**Background**
Food plants and pallet pools wash plastic pallets by hand, slowly and with hot water and detergent about. They need a robotic pallet washing line that takes dirty pallets from stacks, washes and rinses them, and stacks them again. The buyer is an integrator, who fits each line to one customer's hall and may later handle other loads.

**Goals**
- Pallets 1200 × 800 × 165 mm, 18 kg, with a 3 mm raised deck rim, in stacks of ten moved by fork trucks.
- 90 pallets an hour.
- Wash at 60 °C; rinse with fresh water, at most 6 l a pallet.
- Handling capacity 50 kg including the tool, on a flange to ISO 9409-1-100-6-M8.
- No pallet may drop when air or power fails.

**Constraints**
- Ten lines a year.
- Floor 15 × 4 m, clear height 3.0 m.
- No delivered unit over 1 t.
- Anchors may land 4 mm off their places in old concrete.
- Supplies: 400 V three-phase, 60 kW; air at 6 bar; hot water at 2 bar and 45 °C or more.
- Wet hall, alkaline detergent, food-grade lubricants.
- ISO 10218, ISO 13855 and ISO 13857.
- Motors, reducers, bearings and seals must be replaceable on site from open catalogues, with no sealed machine from a single source.
- Build cost at most €300,000 a line; tooling at most €60,000 in all.
- The maker is a mid-sized machine builder with machining, sheet-metal, welding, moulding and assembly departments. It buys from foundries, forges, gear cutters, extruders, plastics moulders, electronics assemblers and coaters.

---

**Two and a half litres on every deck**

I start with how a pallet goes through the water. Lying flat, its rimmed deck is a tray: 750 × 1100 × 3 mm holds 2.5 l, which it would carry out dirty. Standing on a long edge, it drains and shows both faces to the jets. The tunnel mouth is then only 230 mm wide. So the pallet rides on edge, on one roller chain with open slats, between round guide rails 5 mm off each face.

Ninety an hour is one every 40 s. The chain sprocket turns at 30°/s on a 77 mm pitch radius, which gives 40 mm/s, or 2.4 m/min. At a 1.44 m pitch that is one pallet every 36 s, 100 an hour while the chain runs. It stops for each pick-up, and 90 an hour leaves 4 s a pallet for that.

Three wash arches stand between silicone flaps. The rinse arch follows 1,240 mm after the last of them, so a 1,200 mm pallet has left the last wash arch before it comes to the rinse arch. Only the two rinse jets under the chain start 245 mm sooner. There are 35 wash jets of 4 mm bore. At 3.8 bar the water leaves at √(2 × 380,000/1000) = 27.6 m/s, and with a discharge factor of 0.9 they take 39 m³/h. A 7.5 kW pump delivers that. Thirteen rinse jets of 0.8 mm at 2 bar take 7 l/min. That is 4.2 l a pallet at 36 s and 4.7 l at 40 s; larger bores would soon break the 6 l limit.

Raising the rinse water from 45 to 60 °C takes 7.3 kW of the two heaters' 18 kW. From a cold main at 12 °C it would take 23 kW, so the line depends on the hall's hot water.

**Ten pallets high under a three-metre ceiling**

A stack stands on chains 450 mm up, so its top is at 2,100 mm. A gantry with a rigid mast needs about 1,485 mm of stroke to reach the lowest deck. Parked above a bridge at 2.3 m, that mast ends near 3.8 m. A jointed arm folds instead.

One arm for both ends fails too. Loading and unloading points lie 5.4 m apart, so it would need a track. It would also have to enter the slow zone near the trucks twice in each cycle, 8 s each time out of 40. I use two six-axis arms, one at each end.

Each arm reaches 150 + 870 + 955 = 1,975 mm to the wrist centre. Hovering 40 mm over the tenth pallet, the left arm spans 1,805 of the 1,825 mm between shoulder and wrist. It is nearly straight there, which keeps the arm small; whether it still moves evenly has to be tested, and if not, its pedestal must be higher.

The catalogue rule excludes a complete bought robot, so I build the arm round bought servo motors and reducers. With 50 kg at the pallet's centre, 185 mm off the last axis and 385 mm from the wrist centre, the axes compare as follows. Link masses are estimates.

- Flange: 50 × 9.81 × 0.185 = 91 N m, rated 130.
- Bend and roll: 50 × 9.81 × 0.385 = 189 N m, rated 280 and 265.
- Elbow: 657 N m from the load and about 220 from forearm and wrist, rated 1,200.
- Shoulder, arm level and straight: 1,080 N m from the load and about 1,550 from the links, rated 2,900.
- Base: no weight to lift. With about 490 kg m² stretched out, 1,600 N m turns it 90° in 1.4 s.

The jaws run on profile rails, each with a 50 mm air cylinder. On the rod side at 6 bar that pulls (1,963 − 201) mm² × 0.6 MPa = 1.06 kN. Rubber pads hold the pallet by friction. Two lips on each jaw pass 10 mm under the deck: a level pallet that slips comes to rest on them, and one on edge slips 15 mm before they catch the block between its fork openings. Check valves keep the jaws shut without air, and every arm motor has a spring-applied brake.

**Where the weight goes, and what a pattern costs**

Base, turret and lower arm are ductile iron. Elbow housing, forearm and the wrist's two castings are A356 aluminium, because weight out there is paid for at the shoulder. The forearm casting alone would weigh some 8 kg more in iron and add about 105 N m, two fifths of what the shoulder has in hand. The forearm's 96/76 mm neck sees only about 10 MPa at rest.

At twenty arms a year, the tooling limit allows wood or resin patterns but no permanent moulds. These parts are therefore sand-cast, with draft and cored rooms, and only seats, joint faces and holes are machined. The three wrist motors sit behind the elbow and drive through belts and concentric shafts, which keeps the wrist slim. The wrist's gears run in food-grade oil behind shaft seals; elbow and forearm stay dry.

Nearly everything else is stainless 304, as laser-cut and folded sheet or sawn tube. That needs no tooling, and an integrator can change a fence bay or a trough length by changing a cut. The washer's skin is 2 mm, its end walls 3 mm.

Each stack conveyor has two dry-running chains on polyethylene guides. Two stacks and the chains weigh 392 kg. At a friction of 0.3 that is 1,150 N on a 101 mm radius, or 117 N m against the gearmotor's 180. A second stack place gives the truck at least six minutes' grace.

**Keeping hands and arms apart**

Fence openings 43 mm high would ask for 850 mm behind them under ISO 13857. A 3 mm bar across each leaves 20 mm slots, which ask for 120 mm, and the cells stay small.

Stacks ride in and out through open portals, so light curtains guard them. Within 1,000 mm of the beams a zone monitor holds the arm to 250 mm/s. With a 0.15 s stop, ISO 13855 then asks for 2000 × 0.15 = 300 mm, and I add 30 for overrun. A pallet stays 395 mm away. The price is those 8 slow seconds in each cycle.

**Cables, assembly and service**

The motor cables rise through a 68 mm guard pipe in axis 1. Those for elbow and wrist loop on to the lower arm, and the wrist's enters the elbow housing from below. Air and sensor leads go on outside the forearm, coiled where they pass the turning axes.

The washer is welded and pickled first, then fitted with pump, heaters, chain and flaps. Arms are built aside and bolted to anchored pedestals. Fence panels and the beams over gates and portals follow, on slotted tabs that allow ±5 mm at each post. The side screens beside the washer have such slots too. In service, doors and lids lift off, sieves come out through the lids, and every spray pipe has a flush plug. The left cabinet's main switch locks out the whole washer.

**What holds, and what is still open**

- Pallet size and stacks of ten: met, but tightly: above the 40 mm hover the left arm can lift a level pallet only 26 mm more before its bend axis reaches 125°.
- 90 an hour: to be tested. The chain gives 100 less its stops, which may take 4 s a pallet, and the arms' 36 s cycle is an estimate.
- 60 °C: to be tested. Rinse heating leaves 10.7 kW, and at 90 an hour each kelvin of pallet warming takes 0.86 kW, so about 12 K uses it all. If pallets warm more, the buyer must be asked for hotter water, since the 60 kW supply has no room for a third heater.
- Rinse water: met by calculation, 4.7 l a pallet at 90 an hour.
- 50 kg on the ISO flange: met at rest on every axis but the shoulder, whose tenth in hand rests on estimated link masses: the links have to be weighed. In the hardest start I estimate 1,730 N m of tilt on the roll reducer's 1,850 N m bearings, to be tested.
- No dropped pallet: provided for by lips, check valves and brakes; to be tested.
- Floor and height: met in work, 13.0 × 3.42 m and 2.64 m over the lamp. Stretched straight up, an arm would pass 3.0 m, so its controller has yet to be set to keep it lower.
- Units under 1 t: washer about 900 kg and arm about 500 kg by estimate, to be weighed. The whole line is about 4 t.
- Anchors 4 mm off: met at the fence panels and the gate and portal beams, where a whole post may stand so far off; missed at the side screens beside the washer, and to be checked at the gate lock. Beams welded between their posts would be up to 8 mm too long or too short, so they have 5 mm of play at each end, like the panels. The side screens have as much along the fence, but none toward the washer or away from it. Posts 5 mm further out would make room for shims there, but would also bring the panel behind the washer nearer to the pallet that the right arm swings; where else that room can come from has to be worked out. Gate posts 8 mm too far apart would open a 20 mm gap beside the gate to 28 mm, which asks for 850 mm behind it. A strip on the gate's stile therefore leaves only 11 mm there, and 19 mm at most. Beside posts 8 mm too near each other the gate lock covers only 20 of its 28 mm; whether it still holds the gate has to be checked. A single anchor 4 mm off the rest of its foot doesn't fit: the holes leave 0.5 mm round an M8 or M10 and 1 mm round a pedestal's M20. They must grow to 16, 18 and 28 mm, under thick washers, for which the stack conveyors' M8 feet must be larger.
- Supplies: met on power, but with little to spare. 34 kW of motors at 85% efficiency, 18 kW of heaters and 1 kW of controls come to 59 kW if all run at their ratings at once. Starts go above these, so the peak has to be measured, and the arms' starts staggered if it is too high. Air and hot water are used as given.
- Wet hall and lubricants: met in the washer by stainless steel, and in the arms by food-grade oil and grease. Arms, pedestals and gearmotors rely on paint; how long it lasts is to be tested. The jaws' cylinders are bare aluminium, which alkali attacks, and must be coated. Gearmotors and flange bearings must be ordered with food-grade oil and grease too. The floor anchors are stainless A4, which cost more: zinc plating is meant for dry rooms, and an arm could tear loose from rusted ones.
- Safety standards: fence slots met; the gaps of 50 mm under the panels and 100 mm under the side screens ask for 850 mm, so a hand's reach from there has to be worked out, or strips must narrow them; curtain distances hold only if the stop times do, to be tested. ISO 10218 is missed as long as axes 1 to 3 have no hard stops, and the rest of it is to be tested.
- Catalogue drives: met as far as buying goes. Changing them on site is to be tested, because the base and roll reducers have a wheel and a tube pressed on their inputs. Two bearings are bonded into the wrist's hollow shaft, so a spare shaft must come with them fitted.
- Cost and tooling: not costed; both have to be worked out against €300,000 a line and €60,000 in all. Sand patterns, untooled sheet and tube, and stock gears in the wrist serve them.

Axes 1 to 3 have no hard stops and depend on the zone monitor. Should it fail, an arm could break through the fence, so before release all three need buffered hard stops just beyond their working sectors, but axis 1 must still reach its zero, where it is set up after a change of motor. At 170°/s, or 2.97 rad/s, the stretched arm brings ½ × 490 × 2.97² = 2.2 kJ into axis 1's stop. Which buffers take that, and where the castings can bear them, has to be worked out for each axis. Within these stops a stretched arm can still reach the front fence and, with a turned pallet, the open portal, where the monitor's safety rating has to suffice, as ISO 10218 allows. The upper guide rails are soft sideways at mid-tunnel; they steady a pallet that already stands on its own edge. How far they give under one-sided jets has to be worked out, and their 3 mm middle uprights stiffened if need be. The hard stops, the side screens' play toward the washer and the wider anchor holes are not in the model yet.

design.py (build123d, millimetres) builds the pieces and their assembly, and ends with product, the parts list, where each made piece names the folder of its shop programs. Its other words: bodies: what moves as one, the first standing still; joins: how the copies of a body hold; joints: a tree, each at 0 in the pose drawn; stops: copies that meet at the end of a range; couples: gears, screws, belts and cables; cables: drawn only; order: each copy with the way it comes from, and how far; show: about six seconds of the product at work; stands: false if it is held, hung or bolted down; mounted: what a wall, door or bench holds; limbs: a latch, tab or flap that bends as part of its piece; yearly: how many are made in a year; spec: the ratings, loads, sizes and flows of such a product; drives: what moves each axis; tools: tool points with their payload. Part 1 of 8:

FILE: design.py
"""Robotic pallet washing line: a tunnel washer between two fenced cells, each with a six-axis arm, a stack conveyor and a cabinet."""
import math
from bisect import bisect
from collections import defaultdict, namedtuple
from functools import cache
from itertools import accumulate

from build123d import *


ADD, CUT = Mode.ADD, Mode.SUBTRACT
X, Y, Z = Vector(1, 0, 0), Vector(0, 1, 0), Vector(0, 0, 1)
CENTRE = ((0, 0),)


def ring(pcd, count, start=0.0):
    """Places on a bolt circle."""
    turns = [math.radians(start + 360 * k / count) for k in range(count)]
    return [(pcd / 2 * math.cos(a), pcd / 2 * math.sin(a)) for a in turns]


def corners(width, height, x=0, y=0):
    """Places at the corners of a rectangle."""
    return [(x + i * width / 2, y + j * height / 2) for i in (-1, 1) for j in (-1, 1)]


def one_above_another(levels):
    """Places on an upright centre line."""
    return [(0, z) for z in levels]


# ---------------------------------------------------------------- Standards and fits
PITCH = {3: 0.5, 4: 0.7, 5: 0.8, 6: 1, 8: 1.25, 10: 1.5, 12: 1.75, 14: 2, 16: 2, 20: 2.5}
CLEAR = {3: 3.4, 4: 4.5, 5: 5.5, 6: 6.6, 8: 9, 10: 11, 12: 13.5, 14: 15.5, 16: 17.5, 20: 22}  # ISO 273, medium
CAP_HEAD = {3: (5.5, 2.5), 4: (7, 3), 5: (8.5, 4), 6: (10, 5), 8: (13, 6), 10: (16, 8), 12: (18, 10), 14: (21, 12), 16: (24, 14), 20: (30, 17)}
PLAIN_WASHERS = {5: (5.3, 10, 1), 10: (10.5, 20, 2), 12: (13, 24, 3)}  # bore, outside, thickness: ISO 7089, EN 14399-6
KEY = {19: (6, 2.5), 22: (6, 2.5), 30: (8, 3), 35: (10, 3)}  # DIN 6885: width, height over the shaft
SLIP, EASY, PRESS, RUN = 0.04, 0.1, 0.03, 0.06  # on the diameter: pilots, large or milled pilots, press fits, running fits
LEAD_IN = 0.5
BEND = 1.5  # inner bend radius, in sheet thicknesses
DOWEL, DOWEL_LONG, CLOCKING = 6, 16, 6.2  # beside a pilot a dowel only clocks the link, so its hole has play
STUD, SENSOR = 12, 45  # how far an earth stud and an M12 sensor stand out
CLINCH, RIVET = 6.4, 9  # holes for an M5 self-clinching nut and an M6 rivet nut
FLAT = 0.4  # depth of the flat under a set screw that has no key beside it

# ---------------------------------------------------------------- Pallet
PALLET_LONG, PALLET_WIDE, PALLET_THICK = 1200, 800, 165
DECK, DECK_RIM = 50, (25, 50, 3)  # the rim: its width along the sides and across the ends, and its height
FORK_LONG, FORK_SHORT = (70, 490, 70, 26), (65, 290, 85, 12)  # fork openings: from and to, from the middle; height, corner radius
STACK_X, STACK_Y, STACK_COUNT, INFEED_X = (4180, 5910), 2060, 10, -2690
TAKE_OFF = 1000  # how far a truck draws the outer stack off, rising 1 in 2 over the end stops

# ---------------------------------------------------------------- Fence
GAP_X, BAY, DEPTH = 1300, 1225, 3280
END_X = GAP_X + 3 * BAY
SCREEN_Y, GATE_Y, PORTAL_Y = 1425, 2130, (1130, 2980)
POST, POST_WALL, POST_HIGH, GATE_POST_HIGH, CAP_THICK = 60, 3, 2300, 2400, 6
FOOT, FOOT_THICK, ANCHOR_PITCH = 140, 8, 104
ANCHOR_DEEP = {8: 70, 10: 70, 20: 100}  # by thread: how far it is set into the concrete
HALL_FLOOR = Pos(0, 0, max(ANCHOR_DEEP.values()))  # the concrete's face, on which every foot stands and from which all heights count; the deepest anchors end at the origin
ANCHORED_FOOT, FOOT_ANCHORS = 100, ring(78, 2, 90)  # under the stack conveyors' corner legs
FIX, FIX_Z, DEVICE_Z, LOCK_Z, HINGE_Z = 6, (400, 1900), (1280, 1480), (1060, 1130), (500, 1800)
DEVICE_SCREWS, LOCK_SCREWS = ([(0, z - sum(levels) / 2) for z in levels] for levels in (DEVICE_Z, LOCK_Z))
COLUMN, COLUMN_Z, COLUMN_SCREWS = 90, (50, 1670), corners(36, 1150, y=975)
COLUMN_OUT, COLUMN_LUG = 80, (60, 6)  # each column stands so far outside its post, on two lugs
FIELD_Z, FIELD_WINDOW = (60, 2192), 18  # the beams fill a portal from the floor to its lintel, and are blanked only where the conveyor's frame and guides pass
FIELD_TOP_SCREWS = corners(36, 420, y=1930)  # the highest beams come from a slim segment over each column
# ISO 13855, beams that resolve 14 mm: within 1000 of them arm and load are held to 250 mm/s and stop in 0.15 s, which asks 2000 x 0.15 = 300 and 30 of overrun; a pallet stays 395 away.
# Further in they run at full speed and stop in 0.4 s, which asks 1600 x 0.4 = 640. The slow way in and out takes 8 s of the 36 s cycle.
MUTING_Z, MUTING_EYES, MUTING_SCREWS = 1035, (110, 265), [(-28, 0), (28, 0)]  # a stack, 800 long, covers all four beams of a portal at once; a person doesn't
MUTING_LENS = 45  # over the arm's middle: the beams meet the fourth pallet's deck, above its fork openings
STATION, TOUCH_PANEL, TOUCH_PANEL_OFF = (60, 200, 55), (310, 300, 110), 205
FIX_NUTS, LOCK_NUTS, DEVICE_NUTS = map(one_above_another, (FIX_Z, LOCK_Z, DEVICE_Z))
POSTS = {  # height, and the places of the rivet nuts in each face, by its turn from +x
    "Post": (POST_HIGH, {}), "Corner post": (POST_HIGH, {0: LOCK_NUTS}), "Screen post": (POST_HIGH, {180: FIX_NUTS + LOCK_NUTS}), "Portal post": (POST_HIGH, {90: COLUMN_SCREWS + FIELD_TOP_SCREWS}),
    "Hinge post": (GATE_POST_HIGH, {}), "Lock post": (GATE_POST_HIGH, {0: LOCK_NUTS, 180: LOCK_NUTS}), "Device post": (GATE_POST_HIGH, {0: LOCK_NUTS, 180: LOCK_NUTS + DEVICE_NUTS})}
FRAME, FRAME_WALL = 30, 1.5
PANEL_LOW, PANEL_HIGH, MID_RAIL = 50, 2240, 1170
PANEL_GAP, TAB, TAB_Z, TAB_PLAY = 10, (40, 90, 5), (350, 1260, 2220), 5  # a panel hangs on slotted tabs, so each post may stand so far off its place
STILE_FACE, STILE_SCREWS = Plane.XZ.offset(FRAME / 2), [(0, z - PANEL_LOW) for z in TAB_Z]
SPANS = {"Bay": BAY, "Side": PORTAL_Y[0], "Short": GATE_Y - SCREEN_Y, "Wing": 490, "Narrow": DEPTH - PORTAL_Y[1]}
PANELS = {size: span - POST - 2 * PANEL_GAP for size, span in SPANS.items()}
GATE_GAP = (DEPTH - GATE_Y - POST - PANELS["Side"]) / 2
GATE_STRIP = (24, 9)  # a flat on the lock's stile: its width, and how far it narrows the gap; 11 is left, and 19 between posts 8 too far apart
INFILL, INFILL_LAP, SLOT_PITCH, ROW_PITCH, WEB = 1.5, 15, 110, 50, 7
SLOT_HIGH = 20  # a 3 mm bar halves each opening, so that no hand passes: ISO 13857 then asks 120 behind it, and the load stays 570 away
SCREEN_WIDE, SCREEN_Z, SCREEN_SCREWS = 465, (100, 1950), [(420, 600), (420, 1700)]
SCREEN_NUTS = SCREEN_SCREWS + [(SCREEN_Y - u, z) for u, z in SCREEN_SCREWS]  # in the washer's end walls
SCREEN_STRIP, SCREEN_LAP, SCREEN_FLANGE = 70, 25, 30
SCREEN_EDGE, SCREEN_BEND = SCREEN_WIDE - SCREEN_LAP, 5  # the bends' outer radius
SCREEN_RIMS = (POST / 2 + TAB_PLAY + 1, SCREEN_EDGE - SCREEN_BEND - 3)  # the top and bottom flanges run from the post to a relief beside the upright one
PORTAL_BEAM_Z, GATE_BEAM_Z, LAMP_Y, LAMP_Z = 2230, 2335, 2220, 2470
LINTEL, LINTELS = POST - 20, {"Gate beam": (GATE_Y, DEPTH, GATE_BEAM_Z), "Portal beam": (*PORTAL_Y, PORTAL_BEAM_Z)}  # their depth; posts and height. They hang on slotted tabs, like the panels
LINTEL_LONG = {piece: far - near - POST - 2 * PANEL_GAP for piece, (near, far, _) in LINTELS.items()}
LINTEL_FACE, LINTEL_SCREWS = Plane.XZ.offset(LINTEL / 2), {piece: [(end * (long - FRAME) / 2, 0) for end in (-1, 1)] for piece, long in LINTEL_LONG.items()}
LAMP_FOOT, LAMP_TIER = 45, 40
HINGE_OUT, HINGE_D, HINGE_Y = 24, 16, DEPTH - POST / 2 - GATE_GAP + 1
BUFFER_X, BUFFER_D = 400, 50  # stops the open gate

# ---------------------------------------------------------------- Washer
SKIN, PLATE = 2, 3
HALF = 1265  # to the inside of an end wall
OUTSIDE = HALF + PLATE
TUNNEL_Y, MOUTH, MOUTH_TOP = 730, 230, 1780
FRONT_Y, HOOD_Y, REAR_Y, FLOOR_Z, ROOF_Z = 70, 400, 1060, 100, 1960
KNEE, SHOULDER, SILL, EAVE = (FRONT_Y, 540), (240, 870), (HOOD_Y, 870), (HOOD_Y, 1910)
RIDGE, REAR_RIDGE, REAR_EAVE = (500, ROOF_Z), (960, ROOF_Z), (REAR_Y, 1910)
SEAM_Z, SEAM_Y, ROOF_SEAM = 910, 560, 1020
ROOF_LAP = 20  # over the outside of the rear wall
ROOFS = {"Roof": (-HALF, 0), "Middle roof": (0, ROOF_SEAM), "End roof": (ROOF_SEAM, HALF)}
ROOF_CAP, ROOF_CAP_Y = (115, 90), (555, 905)
DOOR_X, LID_X, DOOR_LAP = (302, 1138), (302, 1260), 30
LID_FRAMES, HOOD_FRAMES = ({f"{hand} {cover} frame": side for hand, side in (("Left", -1), ("Right", 1))} for cover in ("lid", "hood"))  # each front is folded in three fields, which are welded together at the covers' edges
PEG_HOLE, PEG_Y, PEG_PITCH = 9.5, {"door": 525, "lid": 375}, 600  # the covers hang on screw heads
SKIRT_Z, SKIRT_SCREWS, HATCH, HATCH_Z = (105, 525), corners(800, 260, y=265), (760, 304), 262
DOOR_OPENING, LID_OPENING = (955, 1865), (20, 330)  # up the hood, and up the slope from the knee
HANDLE_PITCH, HANDLES_APART, HANDLE_Z = 120, 580, 1410
LATCHES, LATCH_D, LATCH_REACH = [(-355, 0), (355, 0)], 22, 48
FOOT_BARS, FOOT_SPOTS = (-1060, 1060), [(0, 110), (0, 1020)]
WASHER_FEET = [(x, y) for x in FOOT_BARS for _, y in FOOT_SPOTS]
CANOPY = [(1800, 1810), (1800, 1845), (1500, 1940), (OUTSIDE, 1940)]
CANOPY_WIDE, VENT_X, VENT_D, VENT_HIGH = 340, 1385, 200, 105
CURTAIN_X, CURTAIN_TOP, CURTAIN_SCREWS = (1510, 1790), 1840, [(1550, 1826), (1750, 1826)]
CURTAIN_HEMS = {"Curtain": 1230, "Front curtain": 1380}
TROUGH_WIDE, TROUGH_Z, TROUGH_END = 280, (460, 780), {"Infeed": -3150, "Outfeed": 3500}
TROUGH_INSIDE = TROUGH_WIDE - 2 * PLATE
SPLASH, RIM_WIDE = [(1880, TROUGH_Z[1]), (1740, 1170), (OUTSIDE, 1170)], 25
TROUGH_LEGS, LEG, BLOCK_THICK, BLOCK_Z = (-3010, 2450, 3360), 40, 16, 60
SADDLE_LONG, SADDLE_Z = 100, TROUGH_Z[0] - FOOT_THICK  # leads a leg's load into both sides
CHAIN_PLATE, CHAIN_INSIDE, CHAIN_WIDE, CHAIN_PIN = 21, 17, 32, (8.3, 36.1)  # ISO 606 16B-1: the plates' height, between them, over them, and the pins
PITCH_LINE = 3  # inside a sprocket's rim
CHAIN_TOP, CHAIN_BACK, CHAIN_LINK = 679, CHAIN_PLATE / 2 - PITCH_LINE, CHAIN_PLATE / 2 + PITCH_LINE
SLAT, SLAT_THICK, SLAT_PITCH = (22, 114), 3, 101.6  # one on every fourth link, so that the jets reach the pallet's lower edge
WASH_SPROCKET, WASH_TEETH, DRIVE_X, IDLE_X = 80, 19, -2850, 3360
TAKE_UP, TAKE_UP_SCREW, LUG_GAP = 15, 70, 42  # each idler can be set so far either way, by screws whose lugs stand so far off
LUG_HOLES = {"Tension lug": 19, "Idler lug": 12}  # the screw's height over the plate
WASH_AXIS = CHAIN_TOP - SLAT_THICK - CHAIN_BACK - WASH_SPROCKET
TRACK_LONG, STRIP_THICK, STRIP_SINK = 3000, 20, 14.4
STRIP_PITCH, STRIP_GAP, STRIP_SCREW = 500, 16, -200  # each wear strip has one screw, and grows 5 into the gap when hot
STRIPS = range((STRIP_PITCH - TRACK_LONG) // 2, TRACK_LONG // 2, STRIP_PITCH)
TRACK_SCREWS = [x + STRIP_SCREW for x in STRIPS]
STRIP_WIDE, STRIP_GROOVE, STRIP_RIB = 70, 50, (CHAIN_INSIDE - 1, 2.5)  # the joining link's pins reach 23.5 from the middle
STRIP_HALF = [(STRIP_RIB[0] / 2, STRIP_RIB[1]), (STRIP_RIB[0] / 2, 0), (STRIP_GROOVE / 2, 0), (STRIP_GROOVE / 2, CHAIN_PLATE - 0.5), (STRIP_WIDE / 2, CHAIN_PLATE - 0.5),
              (STRIP_WIDE / 2, -30), (LEG / 2 + 0.5, -30), (LEG / 2 + 0.5, -STRIP_THICK)]
STRIP_SECTION = STRIP_HALF + [(-y, z) for y, z in STRIP_HALF[::-1]]  # it straddles the track; its rib guides the chain between the plates, and its shoulders steady the slats
CROSS_BARS = (-2600, -1500, -200, 700, 2000, 3100)
HOSE_HOLE, SWITCH_NUT = 14, 6
ROLLERS, ROLLER, ROLLER_ROD = (-1400, -100, 1400, 2400), 25, 16  # under the chain's return
ROLLER_LONG, ROLLER_Z = TROUGH_INSIDE - 1, WASH_AXIS - WASH_SPROCKET - CHAIN_BACK - SLAT_THICK - ROLLER / 2  # glass-filled: at 60 C they outgrow their rods by 0.3
RAIL_D, RAIL_PLAY, BRACKET_THICK = 16, 5, 8
FLARE, FLARE_ANGLE, FLARE_R = 90, 15, 50  # the upper rails' lead-in
RAILS = {"Lower": (750, (-3100, 2900), (-3000, -1600, 0, 1600, 2800)), "Upper": (1140, (-1640, 1640), (-1600, 0, 1600))}  # height, ends, brackets
RAIL_Y = PALLET_THICK / 2 + RAIL_PLAY + RAIL_D / 2
EYES = {"Infeed": (-1680, 950), "Outfeed": (PALLET_LONG / 2 - INFEED_X, 715)}  # the second stops the pallet under the arm
SHAFT, UNIT_BOLT, UNIT_BOLTS, UNIT_THICK, UNIT_BOSS = 30, 14, ring(117, 2, 90), 40, 76  # flange bearing UCFL 206
DRIVE_BOX = (-3020, -2480, 350, 460, 770)  # from x, to x, front, underside, top
GEARMOTOR_AT, GEARMOTOR_WIDE, TORQUE_ARM = 240, 100, 82
TANK_X, TANK_FRONT, LEDGE, LEDGE_Z = (-HALF, -370), 110, (50, 8), 390  # a tank of 200 l between end wall, rear wall and bulkhead
TANK = [(FRONT_Y + SKIN, 422), (TANK_FRONT, 422), (TANK_FRONT, 132), (REAR_Y - SKIN - 0.1, 112)]
SIEVE, SIEVE_RIM, SIEVE_X, SIEVE_Y = (862, 469), 24, -804, (821.5, 349.5)
# Levels: mouth of the pump's intake 155, top of the heaters 210, temperature probe 240, low cut-off 280, full 368, overflow 376.
# 75 l lie between full and cut-off, of which pipes, spray, sieves and tray hold 40 at most
HEATERS, HEATER_LONG, PROBES = [(380, 190), (600, 190)], 600, [(490, 240), (250, 280), (320, 368)]  # probes: temperature, low level, full
DRAIN, OVERFLOW, GLAND_AT, FLOOR_ENTRY = (-900, 136), (-1050, 397), (560, 1820), (15, 510)
OVERFLOW_D, OVERFLOW_WALL, OVERFLOW_LONG = 48.3, 3.2, 110  # DN 40: it is set into the wall, flush with its inside
WASHER_ENTRY, WASHER_WAYS = (44, 200), [(d, 25 * k - 65) for k, d in enumerate((5, 5, 14, 5, 14, 16))]  # diameter and place of each cable
WASHER_EARTH = (FOOT_BARS[1], FLOOR_Z - BLOCK_THICK / 2)  # on the foot bars' rear ends
HEADER, HEADER_Z, HEADER_Y = 60, 560, REAR_Y - SKIN - 30
PUMP_OUTLET, PUMP_BOLTS, RISER_D, RISER_BEND = (80, 108, 150), corners(140, 216, x=400), 48.3, 57
RISER_Y = HEADER_Y - HEADER / 2 - RISER_BEND  # leaves room for a spanner between the pump's union and the rear wall
PUMP_AXIS, PUMP_SHIM, PUMP_HOLE = 132, 2, 14  # motor frame IEC 132; shims and wide holes bring its outlet to the riser's union, by 2 each way
PUMP_AT = (300, RISER_Y - PUMP_OUTLET[1], FLOOR_Z + PLATE + PUMP_SHIM + PUMP_AXIS)
PUMP_FEET = [(PUMP_AT[0] + u, PUMP_AT[1] + v) for u, v in PUMP_BOLTS]
PUMP_BED, FRAME_TIE_Y = (220, 266), (140, 1040)  # the bed lies between two tubes that lead to the foot bars: the pump's 670 N sink it 0.25 at most
FRAME_TIE_X, BELLOWS, SUCTION_D = FOOT_BARS[1] - POST, 130, 88.9  # DN 80; the bellows takes up what is left at the suction union
SUCTION_BORE = SUCTION_D - 2 * SKIN
INTAKE, INTAKE_Z = (300, 360, 40), (155, 282)  # a box over the suction pipe, open below: the pump draws through a slot of 640 x 38 on the tank's floor, at 0.45 m/s and 125 or more under the surface
HEADERS = {"Wash": ((-1030, 450), (-960, -600, -240)), "Rinse": ((700, 1070), (1000,))}  # ends, loops: a pallet has left the last wash loop when it comes to the rinse loop
UNDER_X, UNDER_END, UNDER_JETS = {"Wash": -745, "Rinse": 755}, -80, [(0, -48), (0, 48)]  # pipes that spray upward through a gap between two wear strips
END_THICK, FLUSH = 10, 20  # each pipe's end has a plug M20 x 1.5 to flush it by
LOOP_D, LOOP_WALL, LOOP_R, LOOP_TOP, LOOP_END = 33.7, 3.2, 110, 1720, 680
NOZZLE_Z, NOZZLE_BORES = (740, 905, 1070, 1235, 1400), {"Wash": 4, "Rinse": 0.8}  # 35 wash jets take 39 m3/h at 3.8 bar, 13 rinse jets 7 l/min at 2 bar
# Rinse and fill come from the hall's hot water, at 45 C or more: 7 l/min raised to 60 C take 7.3 of the heaters' 18 kW
TRAY_Z, TRAY_LIP = (435, 457), TANK_X[1] - 20
TRAY_RISE = round((TRAY_Z[1] - TRAY_Z[0]) * (TANK_X[1] - TRAY_LIP) / (HALF - TRAY_LIP), 2)  # from its lip to the bulkhead
TUNNEL_SIDE_Z = (TROUGH_Z[0] + 10, 640)
PARTITION_X, PARTITION_LANES = 200, (600, 560)  # between wash and rinse; the leads of the left covers' switches pass it
FLAP, FLAP_THICK, FLAP_FINGER, FLAP_SLIT = (167, 550), 2, 78, 2  # slit flaps shut both ends of the wash zone, and wipe the pallet as it parts them
FLAP_Z, FLAP_BAR = {"Lower": CHAIN_TOP + 6, "Upper": CHAIN_TOP + 6 + FLAP[1] + FLAP_SLIT}, 24
FLAP_ROOT, FLAP_SWING = MOUTH / 2 - 5, 85  # where the fingers bend, and how far a pallet bends them
FLAP_SCREWS = [(FLAP[0] - FLAP_BAR / 2, FLAP[1] / 2 + end * 195) for end in (-1, 1)]
FLAP_NUTS = [(TUNNEL_Y + side * u, z + v) for side in (-1, 1) for z in FLAP_Z.values() for u, v in FLAP_SCREWS]
FILL_AT, DOSER_AT = (-700, 490), (-200, 800)  # on the rear wall
DOSER_SCREWS = [(DOSER_AT[0], DOSER_AT[1] + end * 90) for end in (1, -1)]

# ---------------------------------------------------------------- Stack conveyor
CONVEYOR_X, CONVEYOR_LONG, CONVEYOR_WIDE = 5020, 2960, 1520
BEAM_WIDE, BEAM_HIGH, BEAM_WALL, BEAM_Z = 40, 80, 3, 289
BEAM_Y, BEAM_TOP = (CONVEYOR_WIDE - BEAM_WIDE) / 2, BEAM_Z + BEAM_HIGH / 2
CONVEYOR_LEGS, CROSS_BEAM_X = (-1290, -490, 490, 1290), 400
TIE_Z = 143  # the return strands sag 4 onto their guides, and pass 5 under the cross beams; they are drawn straight
STRAND_Y, STACK_Z, STACK_SPROCKET, STACK_TEETH, STACK_SHAFTS = 500, 450, 104, 25, 2630
STACK_AXIS, STACK_TOP = STACK_Z - CHAIN_BACK - STACK_SPROCKET, STACK_Z + STACK_COUNT * PALLET_THICK
GUIDE_LONG, GUIDE_SCREWS = 2380, (-1100, 0, 1100)
GUIDE_FIXED, GUIDE_SLOTS, GUIDE_GROWTH = GUIDE_SCREWS[1:2], GUIDE_SCREWS[::2], 6  # a guide is fixed in its middle, and slides so far either way under its outer screws as it warms and cools
STOP_HIGH, STOP_WIDE, STOP_OVERRUN = 20, 25, 40  # end stops are noses on the sprockets' cheeks: over the chain, along it, and beyond the outer place
FORK_THICK, DRIVE_FORK_THICK, FORK_SLOT, BRACE_Y, IDLER_SLEEVE = 10, 16, 120, 300, 32
FORK_GAP, FINGER_GAP = 60, 4
IDLER_GAP = CHAIN_WIDE + 2 * FINGER_GAP  # the stack chains are riveted endless, so no pin is longer than the others
FORK_OUT, DRIVE_FORK_OUT = IDLER_GAP / 2 + FORK_THICK, FORK_GAP / 2 + DRIVE_FORK_THICK
SIDE_POSTS, SIDE_ROD, SIDE_ROD_Z, SIDE_GUIDE_Y = (470, 960, 1190), 12, 500, 615
SIDE_GUIDE_HIGH, GUIDE_POST = 36, 30

# ---------------------------------------------------------------- Cabinet
CABINET_AT, CABINET_DEEP, CABINET_WIDE, CABINET_Z, CABINET_R = (5312, 585), 600, 940, (80, 1350), 50
CABINET_FEET, CABINET_SCREWS = corners(520, 860), [*corners(800, 1110, y=700), *corners(800, 370, y=700), (0, 145), (0, 1255)]
DOORWAY, DOOR_GAP, GASKET = (760, 1070), 2, (12, 3)  # the foam is squeezed by a third
DOOR_SHEET, DOOR_MIDDLE, DOOR_FRAME = 1.5, 700, 24  # the frame stiffens the door, and rests it on the doorway's sill while its screws are set
SWITCH_AT, SWITCH_D, SWITCH_BOX = (200, 900), 22, 70  # the main switch, on the side toward the conveyor
STOP_AT, STOP_BOX = (200, 1150), 44  # the emergency stop above it
MODE_AT, PENDANT_SOCKET, HOLDER_AT = (160, 1030), (245, 1030), (200, 480)  # mode selector, and the teach pendant's socket and holder, on that side too
PENDANT, HOLDER_HIGH, HOLDER_BACK, HOLDER_SCREWS = (150, 280, 42), 120, 8, [(-50, 0), (50, 0)]
CABINET_EARTH, DOOR_EARTH = (-40, 0), (0, 200)
CABINET_HANDLES, CABINET_VENTS = [(-330, 875), (330, 875)], {"Inlet": 240, "Outlet": 1140}
BACKPLANE_X, TERMINAL_Z, ENTRY_X, ENTRY = 40 - CABINET_DEEP / 2, 270, -120, (44, 560)
MAINS, MAINS_LANE, LINK, LINK_LANE, FIRST_LANE = 28, -252, 9, -222, 250  # cables' diameters, and their places along the entry
GEAR_IN_CABINET = {  # width, height, depth, places on the mounting plate
    "Servo amplifier": (90, 280, 220, [(110 * k - 275, 1050) for k in range(6)]),
    "Arm controller": (200, 220, 160, [(-240, 720)]),
    "Safety controller": (110, 120, 120, [(-40, 720)]),
    "Fuse module": (36, 100, 110, [(38, 720)]),
    "Power supply": (80, 130, 130, [(100, 720)]),
    "Zone monitor": (50, 120, 120, [(345, 720)]),
    "Inverter": (100, 200, 170, [(260, 720), (260, 430)]),
    "Contactor": (60, 110, 120, [(-122, 400), (-57, 400), (8, 400), (73, 400)]),
    "Circuit breaker": (45, 100, 100, [(175, 720), (-230, 400), (-180, 400), (131, 400), (181, 400)]),
    "Isolator": (110, 160, 100, [(-315, 400)]),
    "Signal strip": (400, 50, 70, [(-20, 555)]),
    "Terminal strip": (520, 50, 60, [(0, TERMINAL_Z)]),
}
LOOM, FEED, FEED_GEAR = 10, 18, {"Isolator": 1, "Contactor": 2}  # the first so many carry the whole feed, by three cores of 16 mm2 for 90 C
WASHER_GEAR = {"Inverter": 1, "Contactor": 2, "Circuit breaker": 2}  # the last so many serve the washer, and only the left cabinet has them

# ---------------------------------------------------------------- Arm
ARM_AT = {1: (2550, 1960), -1: (2360, 2000)}  # right and left: from the washer's middle, and from the front fence
STACK_ADVANCE = 170  # the left chains have yet to bring the inner stack so much nearer, to where the arm picks from it
PEDESTAL, PEDESTAL_HIGH, PEDESTAL_WALL, PEDESTAL_TOP = 540, 520, 8, 24  # the top is faced after welding
BED, BED_THICK, BED_ANCHORS = (600, 980), 20, corners(500, 880)
BED_EARTH = (0, 460)
AIR_FACE, AIR_SCREWS = Plane((-200, PEDESTAL / 2 + 10, PEDESTAL_TOP / 2), -X, Y), [(-35, 0), (35, 0)]  # behind the pedestal's top
RELEASE_FACE, RELEASE_BOX = Plane((200, PEDESTAL / 2 + 10, PEDESTAL_TOP / 2), -X, Y), (50, 200, 44)  # the brakes' release buttons, on screws like the air unit's
SHOULDER_OUT, SHOULDER_UP, LOWER_ARM, ELBOW_UP, FOREARM, WRIST = 150, 640, 870, 100, 950, 175
POSES = {"right": (5, -28, 40), "left": (-11, -4, 60)}  # axes 1 to 3; the wrist keeps the gripper square to the line
AXES = {  # range, degrees a second, rated and peak N m
    "base": ((-180, 180), 170, 1600, 4000), "shoulder": ((-90, 135), 170, 2900, 7000), "elbow": ((-200, 80), 170, 1200, 3000),
    "roll": ((-360, 360), 250, 265, 560), "bend": ((-125, 125), 250, 280, 459), "flange": ((-360, 360), 300, 130, 180)}

Reducer = namedtuple("Reducer", "outside pilot spigot flange top output face recess case_bolts output_bolts input bore reach ratio kg kind")
REDUCERS = {  # bolts: circle, count, thread; catalogue units with their own output bearing and seal
    "base": Reducer(345, 280, 40, 30, 50, 230, 62, 5, (314, 12, 12), (180, 8, 16), 90, 74, 96, 35, 55, "hollow cycloidal reducer, size 200C, angular-contact bearings"),
    "shoulder": Reducer(325, 270, 55, 30, 55, 230, 70, 5, (298, 12, 12), (180, 8, 16), 55, 35, 95, 141, 44, "cycloidal reducer, size 320E, angular-contact bearings"),
    "elbow": Reducer(221, 180, 35, 20, 33, 150, 45, 5, (202, 12, 8), (116, 8, 12), 40, 22, 56, 145, 14, "cycloidal reducer, size 125N, angular-contact bearings"),
    # 50 kg at the tool point and the forearm tilt axis 4 with 750 N m, and with 1730 N m in its hardest start
    "roll": Reducer(185, 150, 55, 15, 25, 120, 33, 4, (166, 8, 6), (96, 6, 8), 54, 42, 35, 59, 11, "hollow cycloidal reducer, size C25, tapered-roller bearings for 1850 N m"),
    "bend": Reducer(138, 112, 12, 15, 28, 90, 36, 3, (126, 8, 5), (68, 6, 8), 25, 0, 37, 120, 3.4, "high-torque strain wave reducer, size 32, 281 N m mean, 459 peak, crossed-roller bearing"),
    "flange": Reducer(108, 86, 12, 15, 24, 68, 30, 3, (97, 8, 5), (48, 6, 6), 12, 0, 40, 100, 1.6, "high-torque strain wave reducer, size 25, 140 N m mean, 204 peak, crossed-roller bearing")}
PILOT_LONG = 12
Motor = namedtuple("Motor", "flange ear pilot pcd thread shaft shaft_long stator brake encoder kg rating")
MOTORS = {
    "Base": Motor(130, 12, 110, 145, 8, 22, 55, 175, 45, 30, 17, "3 kW 14.3 N m 9 A, to 4500 rpm"),
    "Shoulder": Motor(180, 20, 114.3, 200, 12, 35, 79, 195, 55, 30, 28, "4.5 kW 26 N m 14 A, to 4500 rpm"),
    "Elbow": Motor(130, 12, 110, 145, 8, 22, 55, 125, 40, 25, 12, "2.2 kW 10.5 N m 7 A, to 4500 rpm"),
    "Wrist": Motor(80, 8, 70, 90, 5, 19, 35, 110, 32, 22, 3.8, "1 kW 3.2 N m 3 A, to 5000 rpm")}
Gear = namedtuple("Gear", "module teeth width")
FLANK, BACKLASH = 20, 0.08
BASE_WHEEL, BASE_PINION, WRIST_GEAR = Gear(2, 88, 20), Gear(2, 22, 22), Gear(1.5, 52, 12)
BASE_MESH, WRIST_MESH = (a.module * (a.teeth + b.teeth) / 2 for a, b in ((BASE_WHEEL, BASE_PINION), (WRIST_GEAR, WRIST_GEAR)))
# High-torque timing belts 5M, 9 wide, lead from the three wrist motors to their shafts; at the rated torque they pull 135 N at most
BELT_PITCH, BELT_WIDE, BELT_BACK, BELT_CORD = 5, 9, 1.7, 0.57  # the cords lie so far over a pulley's tips
BELT_GROOVE, BELT_GROOVE_DEEP = 3.3, 2.2  # for the round tooth of ISO 13050, H5M
Belt = namedtuple("Belt", "pulley wheel long centres toward level")  # teeth on motor and shaft; the motor's distance and direction from the shaft; where the teeth begin, behind the casting
BELTS = {"roll": Belt(30, 60, 450, 110, 270, 19), "bend": Belt(44, 44, 420, 100, 117, 32), "flange": Belt(44, 44, 420, 100, 63, 48)}
PULLEY_WIDE, PULLEY_HUB, PULLEY_RIM, MOTOR_PLATE, MOTOR_SLOT, MOTOR_SLIDE = 12, 34, (6, 1), 8, 5.8, 2  # each motor slides so far either way, to take its belt and tighten it
BEVELS = {"Bend": (26, 18, 26, 36, 42, 25), "Flange": (20, 10, 15, 20, 25, 11.98)}  # teeth, toe, heel, hub, back face, bore
BEARINGS = {"6818": (90, 115, 13), "6909": (45, 68, 12), "6808": (40, 52, 7), "6905": (25, 42, 9), "6005": (25, 47, 12), "6202": (15, 35, 11), "6201": (12, 32, 10), "6801": (12, 21, 5), "6701": (12, 18, 4)}
THIN_BEARINGS = {"6818": 280, "6909": 130, "6808": 33, "6905": 42, "6701": 3}  # grams
SEAT = {size: (outer - 0.01, wide) for size, (_, outer, wide) in BEARINGS.items()}  # M7
FLOATING = {size: outer + 0.01 for size, (_, outer, _) in BEARINGS.items()}  # H7: the ring slides as the warm forearm outgrows its shafts
LOCATING = {"6005": 46.98, "6202": 34.99}  # N7; shoulders and a circlip locate these rings when the aluminium is warm
SEALS = {"Nose": (26, 42, 7), "Inner": (12, 19, 3), "Wrist": (50, 68, 8)}  # radial shaft seals, DIN 3760: shaft, seat, width
CIRCLIP, CIRCLIP_GROOVE = (41.5, 1.75), (49.5, 1.85)  # DIN 472 for a bore of 47
SET_SCREWS = {  # thread, length, place along the axis, the hub's bore and outside
    "Flange insert": (6, 8, 34, SHAFT, 44), "Washer sprocket": (6, 16, 14, SHAFT, 60), "Stack sprocket": (6, 16, 14, SHAFT, 60),
    "Base pinion": (6, 8, 31, 22, 36), "Roll wheel": (6, 8, 14, 40, 56), "Bend wheel": (6, 8, 49.5, 25, 41), "Flange wheel": (6, 8, 66, 12, 30),
    **{f"{axis.title()} pulley": (6, 8, 13.5, MOTORS["Wrist"].shaft, PULLEY_HUB) for axis in BELTS},
    "Bend bevel": (4, 5, 33, 25, 36), "Flange bevel": (4, 5, 21, 12, 20)}

SEATS = {  # where each reducer's case lies on the link that houses it; z points to the output
    "base": Plane((0, 0, 287), X, -Z), "shoulder": Plane((SHOULDER_OUT, 85, SHOULDER_UP), X, Y), "elbow": Plane((0, 165, LOWER_ARM), X, -Y),
    "roll": Plane((200, 0, ELBOW_UP), Y, X), "bend": Plane((0, -56, 0), X, -Y), "flange": Plane((128, 0, 0), Y, X)}
ORIGINS = {"base": (0, 0, 0), "shoulder": (SHOULDER_OUT, 0, SHOULDER_UP), "elbow": (0, 0, LOWER_ARM), "roll": (FOREARM, 0, ELBOW_UP), "bend": (0, 0, 0), "flange": (WRIST, 0, 0)}
TURNS = {"base": Z, "shoulder": Y, "elbow": Y, "roll": X, "bend": Y, "flange": X}
HUBS = {axis: Plane(seat.origin - Vector(ORIGINS[axis]), seat.x_dir, seat.z_dir).offset(REDUCERS[axis].face) for axis, seat in SEATS.items()}  # the output's face on the other link
BEVEL_APEX = {"bend": SEATS["bend"].origin.Y, "flange": WRIST_MESH - SEATS["flange"].origin.X}  # from the seat of the reducer that the pair drives
INPUT_STEP = 5  # on the diameter: those reducers' input shafts have a shoulder behind the bevel
GRIPS = {"base": 28, "shoulder": 28, "elbow": 22, "roll": 8, "bend": 8, "flange": 6}  # metal under the heads of the output bolts
ELBOW_SEATS = 26  # for hardened washers: bolts drawn to 55 kN press the casting with 180 MPa, and hold 3800 N m

BASE_FOOT, BASE_FOOT_THICK, BASE_BOLTS, BASE_TOP = 500, 32, corners(420, 420), 230
BASE_DOWEL, BASE_DOWEL_LONG, BASE_DOWEL_DEEP, BASE_DOWELS = 12, 24, 15, ring(430, 2, 90)  # they keep the taught places through a stop or a change of arm
PEDESTAL_DOWELS = [spot[::-1] for spot in BASE_DOWELS]
SOCKET_FACE = Plane((-285, 0, 85), -Y, -X)
SOCKET_BOX, BASE_RIB = (330, 200), (20, [(180, 20), (268, 20), (262, 44), (176, 196), (160, 196)])  # the rib: its thickness and its outline
SOCKET_WINDOW, SOCKET_SCREWS, SOCKET_AT, SOCKET_D, SOCKET_OUT = (180, 110), corners(200, 130), (-69, -20), 32, 58
POWER_AT, POWER_CUTOUT, POWER_SCREWS, POWER_OUT = (0, 32), (112, 35), corners(130, 32), 120  # heavy-duty connector, size 24 B
BOARD, BOARD_AT, BOARD_THICK, BOARD_SCREWS, BOARD_LIFT = (96, 60), (0, -22), 1.6, corners(86, 50), 10
BOARD_INLETS = [(-33, 23), (0, 23)]  # 5 V, data
BOARD_OUTLETS, CELL_PEGS = [(12 * k - 30, -19) for k in range(len(AXES))], [(23.2, -3), (-23.2, 9)]  # holder for an AA cell
POWER_THREADS, BOARD_THREADS = ([(x + u, y + v) for u, v in spots] for (x, y), spots in ((POWER_AT, POWER_SCREWS), (BOARD_AT, BOARD_SCREWS)))
UNION_AT, UNION_D = (69, -20), 14  # air
ELBOW_REAR, ELBOW_SIDE, ELBOW_LID_SIDE, ELBOW_RIM = -170, 125, 150, 18
WRIST_MOTORS = {axis: ring(2 * belt.centres, 1, belt.toward)[0] for axis, belt in BELTS.items()}
MOTOR_SOCKETS = {"roll": (Z - Y).normalized(), "bend": -Z, "flange": -Y}  # the way that each one's plug faces
PLATE_SCREWS = [(-70, 146), (70, 146), (-108, 60), (133, 60), (-108, -110), (133, -110), (-50, -175), (50, -175)]
ELBOW_INLET, ELBOW_INLET_D = Plane((-50, -85, -100), X, -Z), 26  # for the harness
REAR_FACE = Plane((ELBOW_REAR, 0, ELBOW_UP), -Y, -X)
SIDE_FACE, SIDE_SCREWS = Plane((0, -ELBOW_LID_SIDE, 0), X, -Y), ring(164, 8, 22.5)
SIDE_D, SIDE_GASKET, SIDE_GAP = 180, 1, 0.8  # the rubber is squeezed by a fifth
PADS = {  # motor faces; z points along the motor's body
    "base": Plane((-BASE_MESH, 0, 400), X, Z), "shoulder": Plane((SHOULDER_OUT, -30, SHOULDER_UP), X, -Y), "elbow": Plane((0, 230, LOWER_ARM), -X, Y),
    **{axis: Plane(REAR_FACE.from_local_coords(spot), X.cross(MOTOR_SOCKETS[axis]), X) for axis, spot in WRIST_MOTORS.items()}}
CAP_FACE, CAP_SCREWS, CAP_RIM, GATE_FLAT = Plane((0, 272, 0), X, Y), ring(236, 4, 45), 5, 143.6
COVER_WALL, COVER_ROOF, COVER_FOOT, COVER_PORT, COVER_DRAFT = 4, 7.5, 8, 32, 1.3  # the walls thicken toward the roof, from which they are fed
COVER_SCREWS = {"base": ring(168, 2, 90), "shoulder": ring(220, 4), "elbow": ring(212, 4), "rear": [(-103, 100), (103, 100), (-69, -128), (69, -128)]}
COVERS = {  # its screws, its outline at the foot, corner radius, height, radius of the top edge
    "Base motor cover": ("base", corners(148, 148), 26, 262, 20), "Shoulder motor cover": ("shoulder", corners(200, 200), 34, 292, 24), "Elbow motor cover": ("elbow", corners(176, 176), 48, 201, 10),
    "Wrist motor cover": ("rear", [(-55, -168), (-101, 140), (55, -168), (101, 140)], 32, 74, 9)}
CLAMP_SEAT, CLAMP_SUNK = 18, 5
CLAMP_HOLES = {  # face, places, metal to pass
    "base": (Plane((0, 0, 0), X, -Z), corners(300, 440), 36),
    "shoulder": (Plane(HUBS["shoulder"].origin, X, -Y), ring(110, 4), 32), "lower arm": (PADS["elbow"], corners(112, 72), 21),
    "pedestal": (Plane.XY.offset(PEDESTAL_TOP), corners(320, 320), PEDESTAL_TOP)}
CLIP_FACE = Plane((SHOULDER_OUT, 25, SHOULDER_UP), Y, Z.rotate(Axis.Y, -50)).offset(170)  # the harness's clip on the turret
CLIP_BORE, CLIP_HIGH = 38, 28
HARNESS_BORE, BUSH_Z, CENTRE_PIPE = 70, (387, 399), (100, 8)
HARNESS = {"base": (12, (-14, -14)), "shoulder": (14, (14, -14)), "elbow": (12, (14, 14)), "wrist": (24, (-14, 14))}  # diameter, place in axis 1
HOSE_TIES, TIE_BORE, TIE_EYE = (-540, -340), 96, 56.5  # on the forearm
GREASE_PORTS, GREASE_Z = [(-20, -118), (-20, 118), (30, -118), (30, 118)], 385
ALONG_Z = Plane((0, 0, 0), Z, Y)  # rows run up the link, across it and along the joint's axis
TURRET_BACK, TURRET_BACK_HALF, TURRET_POCKET = [(-280, 300), (-280, 366), (-254, 392), (-130, 392), (-130, 300)], 190, (-217, 341)  # the block behind the shoulder, and the middle of its pockets
TURRET_NECK = [(335, 48, 172, -62, 62, 3, 0), (400, 44, 205, -62, 72, 3.5, 0), (470, 42, 250, -36, 72, 4, 0), (540, 36, 278, -20, 72, 4, 0), (610, 30, 280, -18, 70, 4, 0)]
NECK_ROOM = [(384, 62, 180, -50, 57, 3.4, 0), (420, 57, 204, -44, 60, 3.6, 0), (470, 55, 236, -24, 54, 4, 0), (520, 52, 258, -12, 52, 4, 0)]
LOWER_ARM_ROWS = [(40, -125, 125, 160, 262, 4, 212), (150, -118, 122, 158, 274, 4.5, 212), (230, -110, 128, 154, 279, 5, 212), (345, -92, 152, 138, 278, 5.5, 212), (480, -74, 126, 145, 270, 5.5, 212),
                  (680, -72, 90, 162, 248, 5, 212), (770, -80, 80, 171, 227, 4.5, 212), (850, -84, 78, 174, 224, 4, 212)]
LOWER_ARM_ROOM = [(95, -108, 111, 171, 256, 4.2, 212), (172, -104, 112, 169, 263, 4.5, 212), (235, -98, 117, 165, 268, 5, 212), (345, -81, 140, 150, 267, 5.5, 212),
                  (480, -63, 115, 156, 259, 5.5, 212), (725, -63, 72, 178, 227, 5, 212)]
HARNESS_WINDOWS, WINDOW_D, ARM_BOSSES = (270, 640), 52, ((215, 283), (455, 277), (650, 259))  # bosses: height, face
ARM_BAND_ROWS = [(258, -102, 130, 154, 277.5, 5.1, 212), (272, -108, 142, 144, 281.5, 5.2, 212), (302, -103, 151, 138, 281.5, 5.4, 212), (316, -92, 145, 144, 276.5, 5.4, 212)]  # a bead round the lower arm
ARM_RIB, ARM_RIB_Z, ARM_RIB_FACE = 16, (308, 428), ARM_BOSSES[0][1]  # along its outer side, from the bead toward the middle boss
ELBOW_ROWS = [  # along the forearm; both flanks; underside and top; the upper and the lower bevel
    (ELBOW_REAR, -142, 117, -88, 260, 30, 44), (-110, -144, 119, -100, 272, 46, 26), (84, -144, 119, -100, 272, 40, 26), (104, -140, 117, -84, 218, 40, 44), (200, -99, 99, 1, 199, 52, 52)]
ELBOW_ROOM = [(-146, -133, 108, -83, 255, 31, 31), (-110, -134, 109, -90, 262, 40, 20), (77, -134, 109, -90, 262, 34, 20), (97, -130, 107, -76, 209, 34, 36), (172, -98, 92, -10, 192, 44, 44)]
ELBOW_RIDGE, ELBOW_EDGE = 4, 14  # degrees by which its top and underside fall away from the parting; the radius of its edges
ROLL_FLANGE_THICK, NOSE_LONG = 17, 270
TUBE_START = HUBS["roll"].origin.X + ROLL_FLANGE_THICK
TUBE_LONG = -NOSE_LONG - TUBE_START
TUBE_FLANGES, TUBE_PILOT = ((174, 13, 130), (122, 13, 96)), 70  # across, thick, neck
TUBE_SCREWS, NOSE_SCREWS = ring(154, 8, 22.5), ring(108, 8, 22.5)
NOSE_FACE = Plane((-NOSE_LONG, 0, 0), -Y, -X)
NOSE_ROWS = [(-250, -48, 48, -48, 48, 2, 0), (-190, -47, 47, -46, 46, 2.1, 0), (-130, -43, 43, -38, 38, 2.6, 0), (-10, -38, 41, -38, 38, 2.8, 0)]
NOSE_BORE, NOSE_SEAT, NOSE_SIDE = 60, (64, 40), 46
CASE_Y, CASE_R, CASE_FLOOR, CASE_POCKET, LID_THICK = (48, 90), 52, 70, 43, 14  # the wrist's gear case
CASE_FACE = Plane((0, CASE_Y[1], 0), X, Y)
LID_SCREWS = [(-33.5, 33.5), (-33.5, -33.5), (WRIST_MESH + 12, 46), (WRIST_MESH + 12, -46)]
LID_DOWEL, LID_DOWELS = 4, [(WRIST_MESH / 2, side * (CASE_R + CASE_POCKET) / 2) for side in (1, -1)]
INNER_BEARING_Y, BEVEL_WAY = 38, 31.6  # each wrist gear's inner bearing stands on a shoulder, whose bore lets the bevel pass
SLEEVE_LONG = SEALS["Wrist"][2] + 1
NOSE_TIP = CASE_Y[0] + SLEEVE_LONG + BEARINGS["6909"][2]
CHEEK_THICK, CHEEK_SCREWS, CHEEK_DOWELS = 20, corners(22, 40, x=103), [(92, 0), (116, 0)]
LUG_FACE = HUBS["bend"].offset(-REDUCERS["bend"].recess)
TOOL_D, TOOL_PILOT, TOOL_SCREWS, TOOL_DOWEL = 125, 63, ring(100, 6), ring(100, 1, 90)  # ISO 9409-1-100-6-M8
SHAFTS_REAR = ELBOW_REAR - FOREARM
BEND_SHAFT, FLANGE_SHAFT = (SHAFTS_REAR - 55, -26), (SHAFTS_REAR - 72, -10)  # ends, from the wrist centre
BEND_TUBE, BEND_BORE, BEND_SHAFT_D = 26, 18.2, 24.98  # the tube, and its rear length, which slides through the bearings up to their seats
BEND_SEATS = {"rear": (25, SHAFTS_REAR - 31, SHAFTS_REAR - 22), "middle": (25.01, HUBS["roll"].origin.X, HUBS["roll"].origin.X + 24), "front": (25.01, -56, BEND_SHAFT[1])}  # diameter, from, to
SEAL_TRACK = (25.9, -68, BEND_SEATS["front"][1])  # hardened and ground for the nose's seal, as DIN 3760 asks
STEADIES = (-790, -410)  # bearings between the two shafts: the inner one runs to 5000 rpm, and would whirl at 10000
FLANGE_SHAFT_D, SHIM, GLUE_HOLE = 12, 1, 2
FLATS = {"Bend shaft": (25, [(BEND_SHAFT[0], BEND_SHAFT[0] + 20), (-42, BEND_SHAFT[1])]), "Flange shaft": (FLANGE_SHAFT_D, [(FLANGE_SHAFT[0], FLANGE_SHAFT[0] + 14), (-26, FLANGE_SHAFT[1])]),
         "Wrist spindle": (12, [(10, 25.5)]), "Roll tube": (40, [(0, 12)])}
PORTS = {  # to fill and drain each gear case: faces, thread, its depth, depth of the passage
    "Wrist nose": ([Plane(Z * side * 51, X, Z * side) for side in (1, -1)], 6, 13, 22),
    "Wrist body": ([Plane((95, 0, side * 56), X, Z * side) for side in (1, -1)], 6, 13, 41),
    "Wrist lid": ([Plane((WRIST_MESH / 2, side * 34, LID_THICK), X, Z) for side in (1, -1)], 6, LID_THICK + 2, LID_THICK + 5)}
PLUG_LONG, PLUG_SUNK = {6: 8}, 2
ZERO_D, ZERO_DEEP, ZERO_SLANT = 4, 10, X.rotate(Axis.Y, 30)

ZERO_HOLES = {  # mouth and outward way; at an axis's zero, the two pins of the mastering gauge enter the holes on either side of its joint
    "Base": [((0, 177, 212), Y)],
    "Turret": [((0, 180, 300), Y), ((SHOULDER_OUT + 169, 72, SHOULDER_UP), X)],
    "Lower arm": [((145, 162, 0), X), (Vector(0, 177, LOWER_ARM) + ZERO_SLANT * 117, ZERO_SLANT)],
    "Elbow housing": [(Y * 112 + ZERO_SLANT * 111, ZERO_SLANT), ((191, 0, ELBOW_UP + 101), Z)],
    "Roll flange": [((0, 96, 4), Y)],
    "Wrist nose": [((0, -48, -72), -Z)],
    "Wrist cheek": [((0, -56, 7), -Y)],
    "Wrist body": [((120, 0, -58), -Z)],
    "Tool flange": [((0, -64, 8), -Y)]}

MIDDLE_BEARING_Z, MIDDLE_SHOULDER = 5, 17.5  # in the roll flange: the outer ring floats between a circlip and the shoulder
MIDDLE_CIRCLIP_Z = MIDDLE_BEARING_Z - CIRCLIP[1]  # the groove's outer wall
# Turned outlines: diameter, length along the axis
ROLL_FLANGE = [(48, 0), (120, 0), (120, -3.5), (121, -4), (178, -4), (178, -16), (187, -16), (188, -15.5), (188, 14), (182, 17), (TUBE_PILOT - SLIP, 17),
               (TUBE_PILOT - SLIP, 22.5), (69, 23), (41, 23), (40, 22.5), (40, MIDDLE_SHOULDER), (FLOATING["6005"], MIDDLE_SHOULDER), (FLOATING["6005"], 0.5)]
NOSE_SEAL_Z, CARTRIDGE_SHOULDER, INNER_SEAL_DEEP = 206, 215, 10
CIRCLIP_Z = CARTRIDGE_SHOULDER + BEARINGS["6005"][2] + CIRCLIP[1]  # the groove's outer wall
CARTRIDGE = [(40, -8), (69, -8), (TUBE_PILOT - SLIP, -7.5), (TUBE_PILOT - SLIP, 0), (64 + 3 * PRESS, 0), (64 + 3 * PRESS, 37), (62, 39), (54, 39), (54, 231.5), (53, 232),
             (48, 232), (LOCATING["6005"], 231.5), (LOCATING["6005"], CARTRIDGE_SHOULDER), (43, CARTRIDGE_SHOULDER), (42, CARTRIDGE_SHOULDER - 1), (42, NOSE_SEAL_Z), (40, NOSE_SEAL_Z)]
SEAL_SLEEVE = [(46, 0), (50, 0), (50, SLEEVE_LONG - 1), (49.2, SLEEVE_LONG), (44.98, SLEEVE_LONG), (44.98, 0.5)]
TOOL_FLANGE = [(30, 0), (68, 0), (68, -2.5), (69, -3), (119, -3), (TOOL_D, 0), (TOOL_D, 16), (123, 17), (64, 17), (TOOL_PILOT, 16.5), (TOOL_PILOT, 6), (30, 6)]
ROLL_TUBE_OUT = 21  # behind the casting
ROLL_TUBE = [(31, 0), (39, 0), (39.99, 0.5), (39.99, 20), (45, 20), (45, 356), (42 + 2 * PRESS, 356), (42 + 2 * PRESS, 385), (41, 386), (31, 386)]
BASE_WHEEL_BLANK = [(91, 0), (180, 0), (180, 20), (91, 20), (90 - 2 * PRESS, 19.5), (90 - 2 * PRESS, 0.5)]
BASE_PINION_BLANK = [(23, 0), (48, 0), (48, 22), (36, 22), (36, 39.5), (35, 40), (23, 40), (22, 39.5), (22, 0.5)]
TIPS = {teeth: round(teeth * BELT_PITCH / math.pi - 2 * BELT_CORD, 2) for belt in BELTS.values() for teeth in belt[:2]}
WHEEL_BLANKS = {  # from the casting's rear face
    "roll": [(41, 8), (45, 8), (45, 9), (56, 9), (56, 19), (TIPS[60], 19), (TIPS[60], 31), (43, 31), (FLOATING["6905"], 30.5), (FLOATING["6905"], 21), (40, 21), (40, 8.5)],
    "bend": [(26, 32), (TIPS[44], 32), (TIPS[44], 44), (41, 44), (41, 54.5), (40, 55), (26, 55), (25, 54.5), (25, 32.5)],
    "flange": [(46, 48), (TIPS[44], 48), (TIPS[44], 60), (30, 60), (30, 71.5), (29, 72), (13, 72), (12.01, 71.5), (12.01, 56.5), (13, 56), (46, 56)]}
WRIST_GEAR_Z, WRIST_GEAR_BORE = CASE_FLOOR + 4, 16
WRIST_SPINDLE = [(0, 10), (11, 10), (12, 10.5), (12, 26), (14.4, 26), (15, 26.5), (15, 49), (19, 49), (19, WRIST_GEAR_Z), (WRIST_GEAR_BORE + PRESS, WRIST_GEAR_Z), (WRIST_GEAR_BORE + PRESS, 89),
                 (15, 90), (12, 90), (12, 99), (11, 99.5), (0, 99.5)]  # journals k5

# ---------------------------------------------------------------- Gripper
GRIP_DEEP, GRIP_DROP, GRIP_HALF, GRIP_SHEET, GRIP_Z = 80, 185, 560, 4, (-275, 80)
JAW_SHEET, JAW_WIDE, JAW_PAD = 5, 280, 6
JAW_OPEN, JAW_SPARE = 50, 10  # the cylinder's stroke on either side of the grip
JAW_Y = PALLET_LONG / 2 + JAW_PAD
COUPLING_D, COUPLING_LONG, COUPLING_STUD, ROD_THREAD = 32, 36, 14, 18  # between piston rod and jaw: the rails take the jaw's moment, and the rod only pulls
SLIDE_Y, SLIDE_LONG, SLIDE_HIGH, SLIDE_SEAT, CARRIAGE_Y, CYLINDER_Y = 475, 160, 28, 9.7, 470, 495  # profile rail, size 15
ROD_AXIS, ROD_TIP = Plane((0, 0, 34), Y, X), JAW_Y - CYLINDER_Y - COUPLING_LONG
SLIDES, GRIP_RIBS, CARRIAGE_THREAD = (-70, 70), (-72, 72), 6
SLIDE_SCREWS, CARRIAGE_SCREWS, CYLINDER_SCREWS = [(-60, 0), (0, 0), (60, 0)], corners(26, 26), corners(84, 50)
VALVE_AT, VALVE_SCREWS = (0, -140), [(-40, 0), (40, 0)]
DECK_SENSORS, LIP_GAP = [(-410, 52), (410, 52)], 14  # the arm comes down until both read 4 between deck and beam; the lips then pass 10 under the deck, whatever the stack's height


# ================================================================ Lofted bodies
def cross_section(x, y0, y1, z0, z1, n, mid, slope, side):
    """The outline across X at x: y0 to y1 wide at height mid, z0 to z1 high. n: 2 an ellipse, 3 full, 6 nearly square; (above, below) if they differ. Both halves lean in from mid by slope, the draft."""
    y, half, edges = (y0 + y1) / 2, (y1 - y0) / 2, []
    for high, power in zip((z1 - mid, z0 - mid), n if isinstance(n, tuple) else (n, n)):
        if abs(high) < 1e-6:
            edges.append(Edge.make_line((x, y1, mid), (x, y0, mid)))
            continue
        lean = min(slope * abs(high), 0.6 * half)
        turns = [k * math.pi / 400 for k in range(401)]
        rise = [abs(math.sin(t)) ** (2 / power) if 0 < k < 400 else 0 for k, t in enumerate(turns)]
        fine = [Vector(x, y + (half - lean * r) * math.copysign(abs(math.cos(t)) ** (2 / power), math.cos(t)), mid + high * r) for t, r in zip(turns, rise)]
        run = [0, *accumulate((b - a).length for a, b in zip(fine, fine[1:]))]
        spots = [(bisect(run, s := run[-1] * k / 12) - 1, s) for k in range(1, 12)]
        points = [fine[0], *(fine[i] + (fine[i + 1] - fine[i]) * ((s - run[i]) / (run[i + 1] - run[i])) for i, s in spots), fine[-1]]
        ways = [Vector(0, -lean, way * high).normalized() * (run[-1] / 12) for way in (1, -1)]
        edges.append(Edge.make_spline(points, ways, parameters=list(range(13)), scale=False))
    return Wire([edges[side < 0], Edge.make_line((x, y0, mid), (x, y1, mid))] if side else edges)
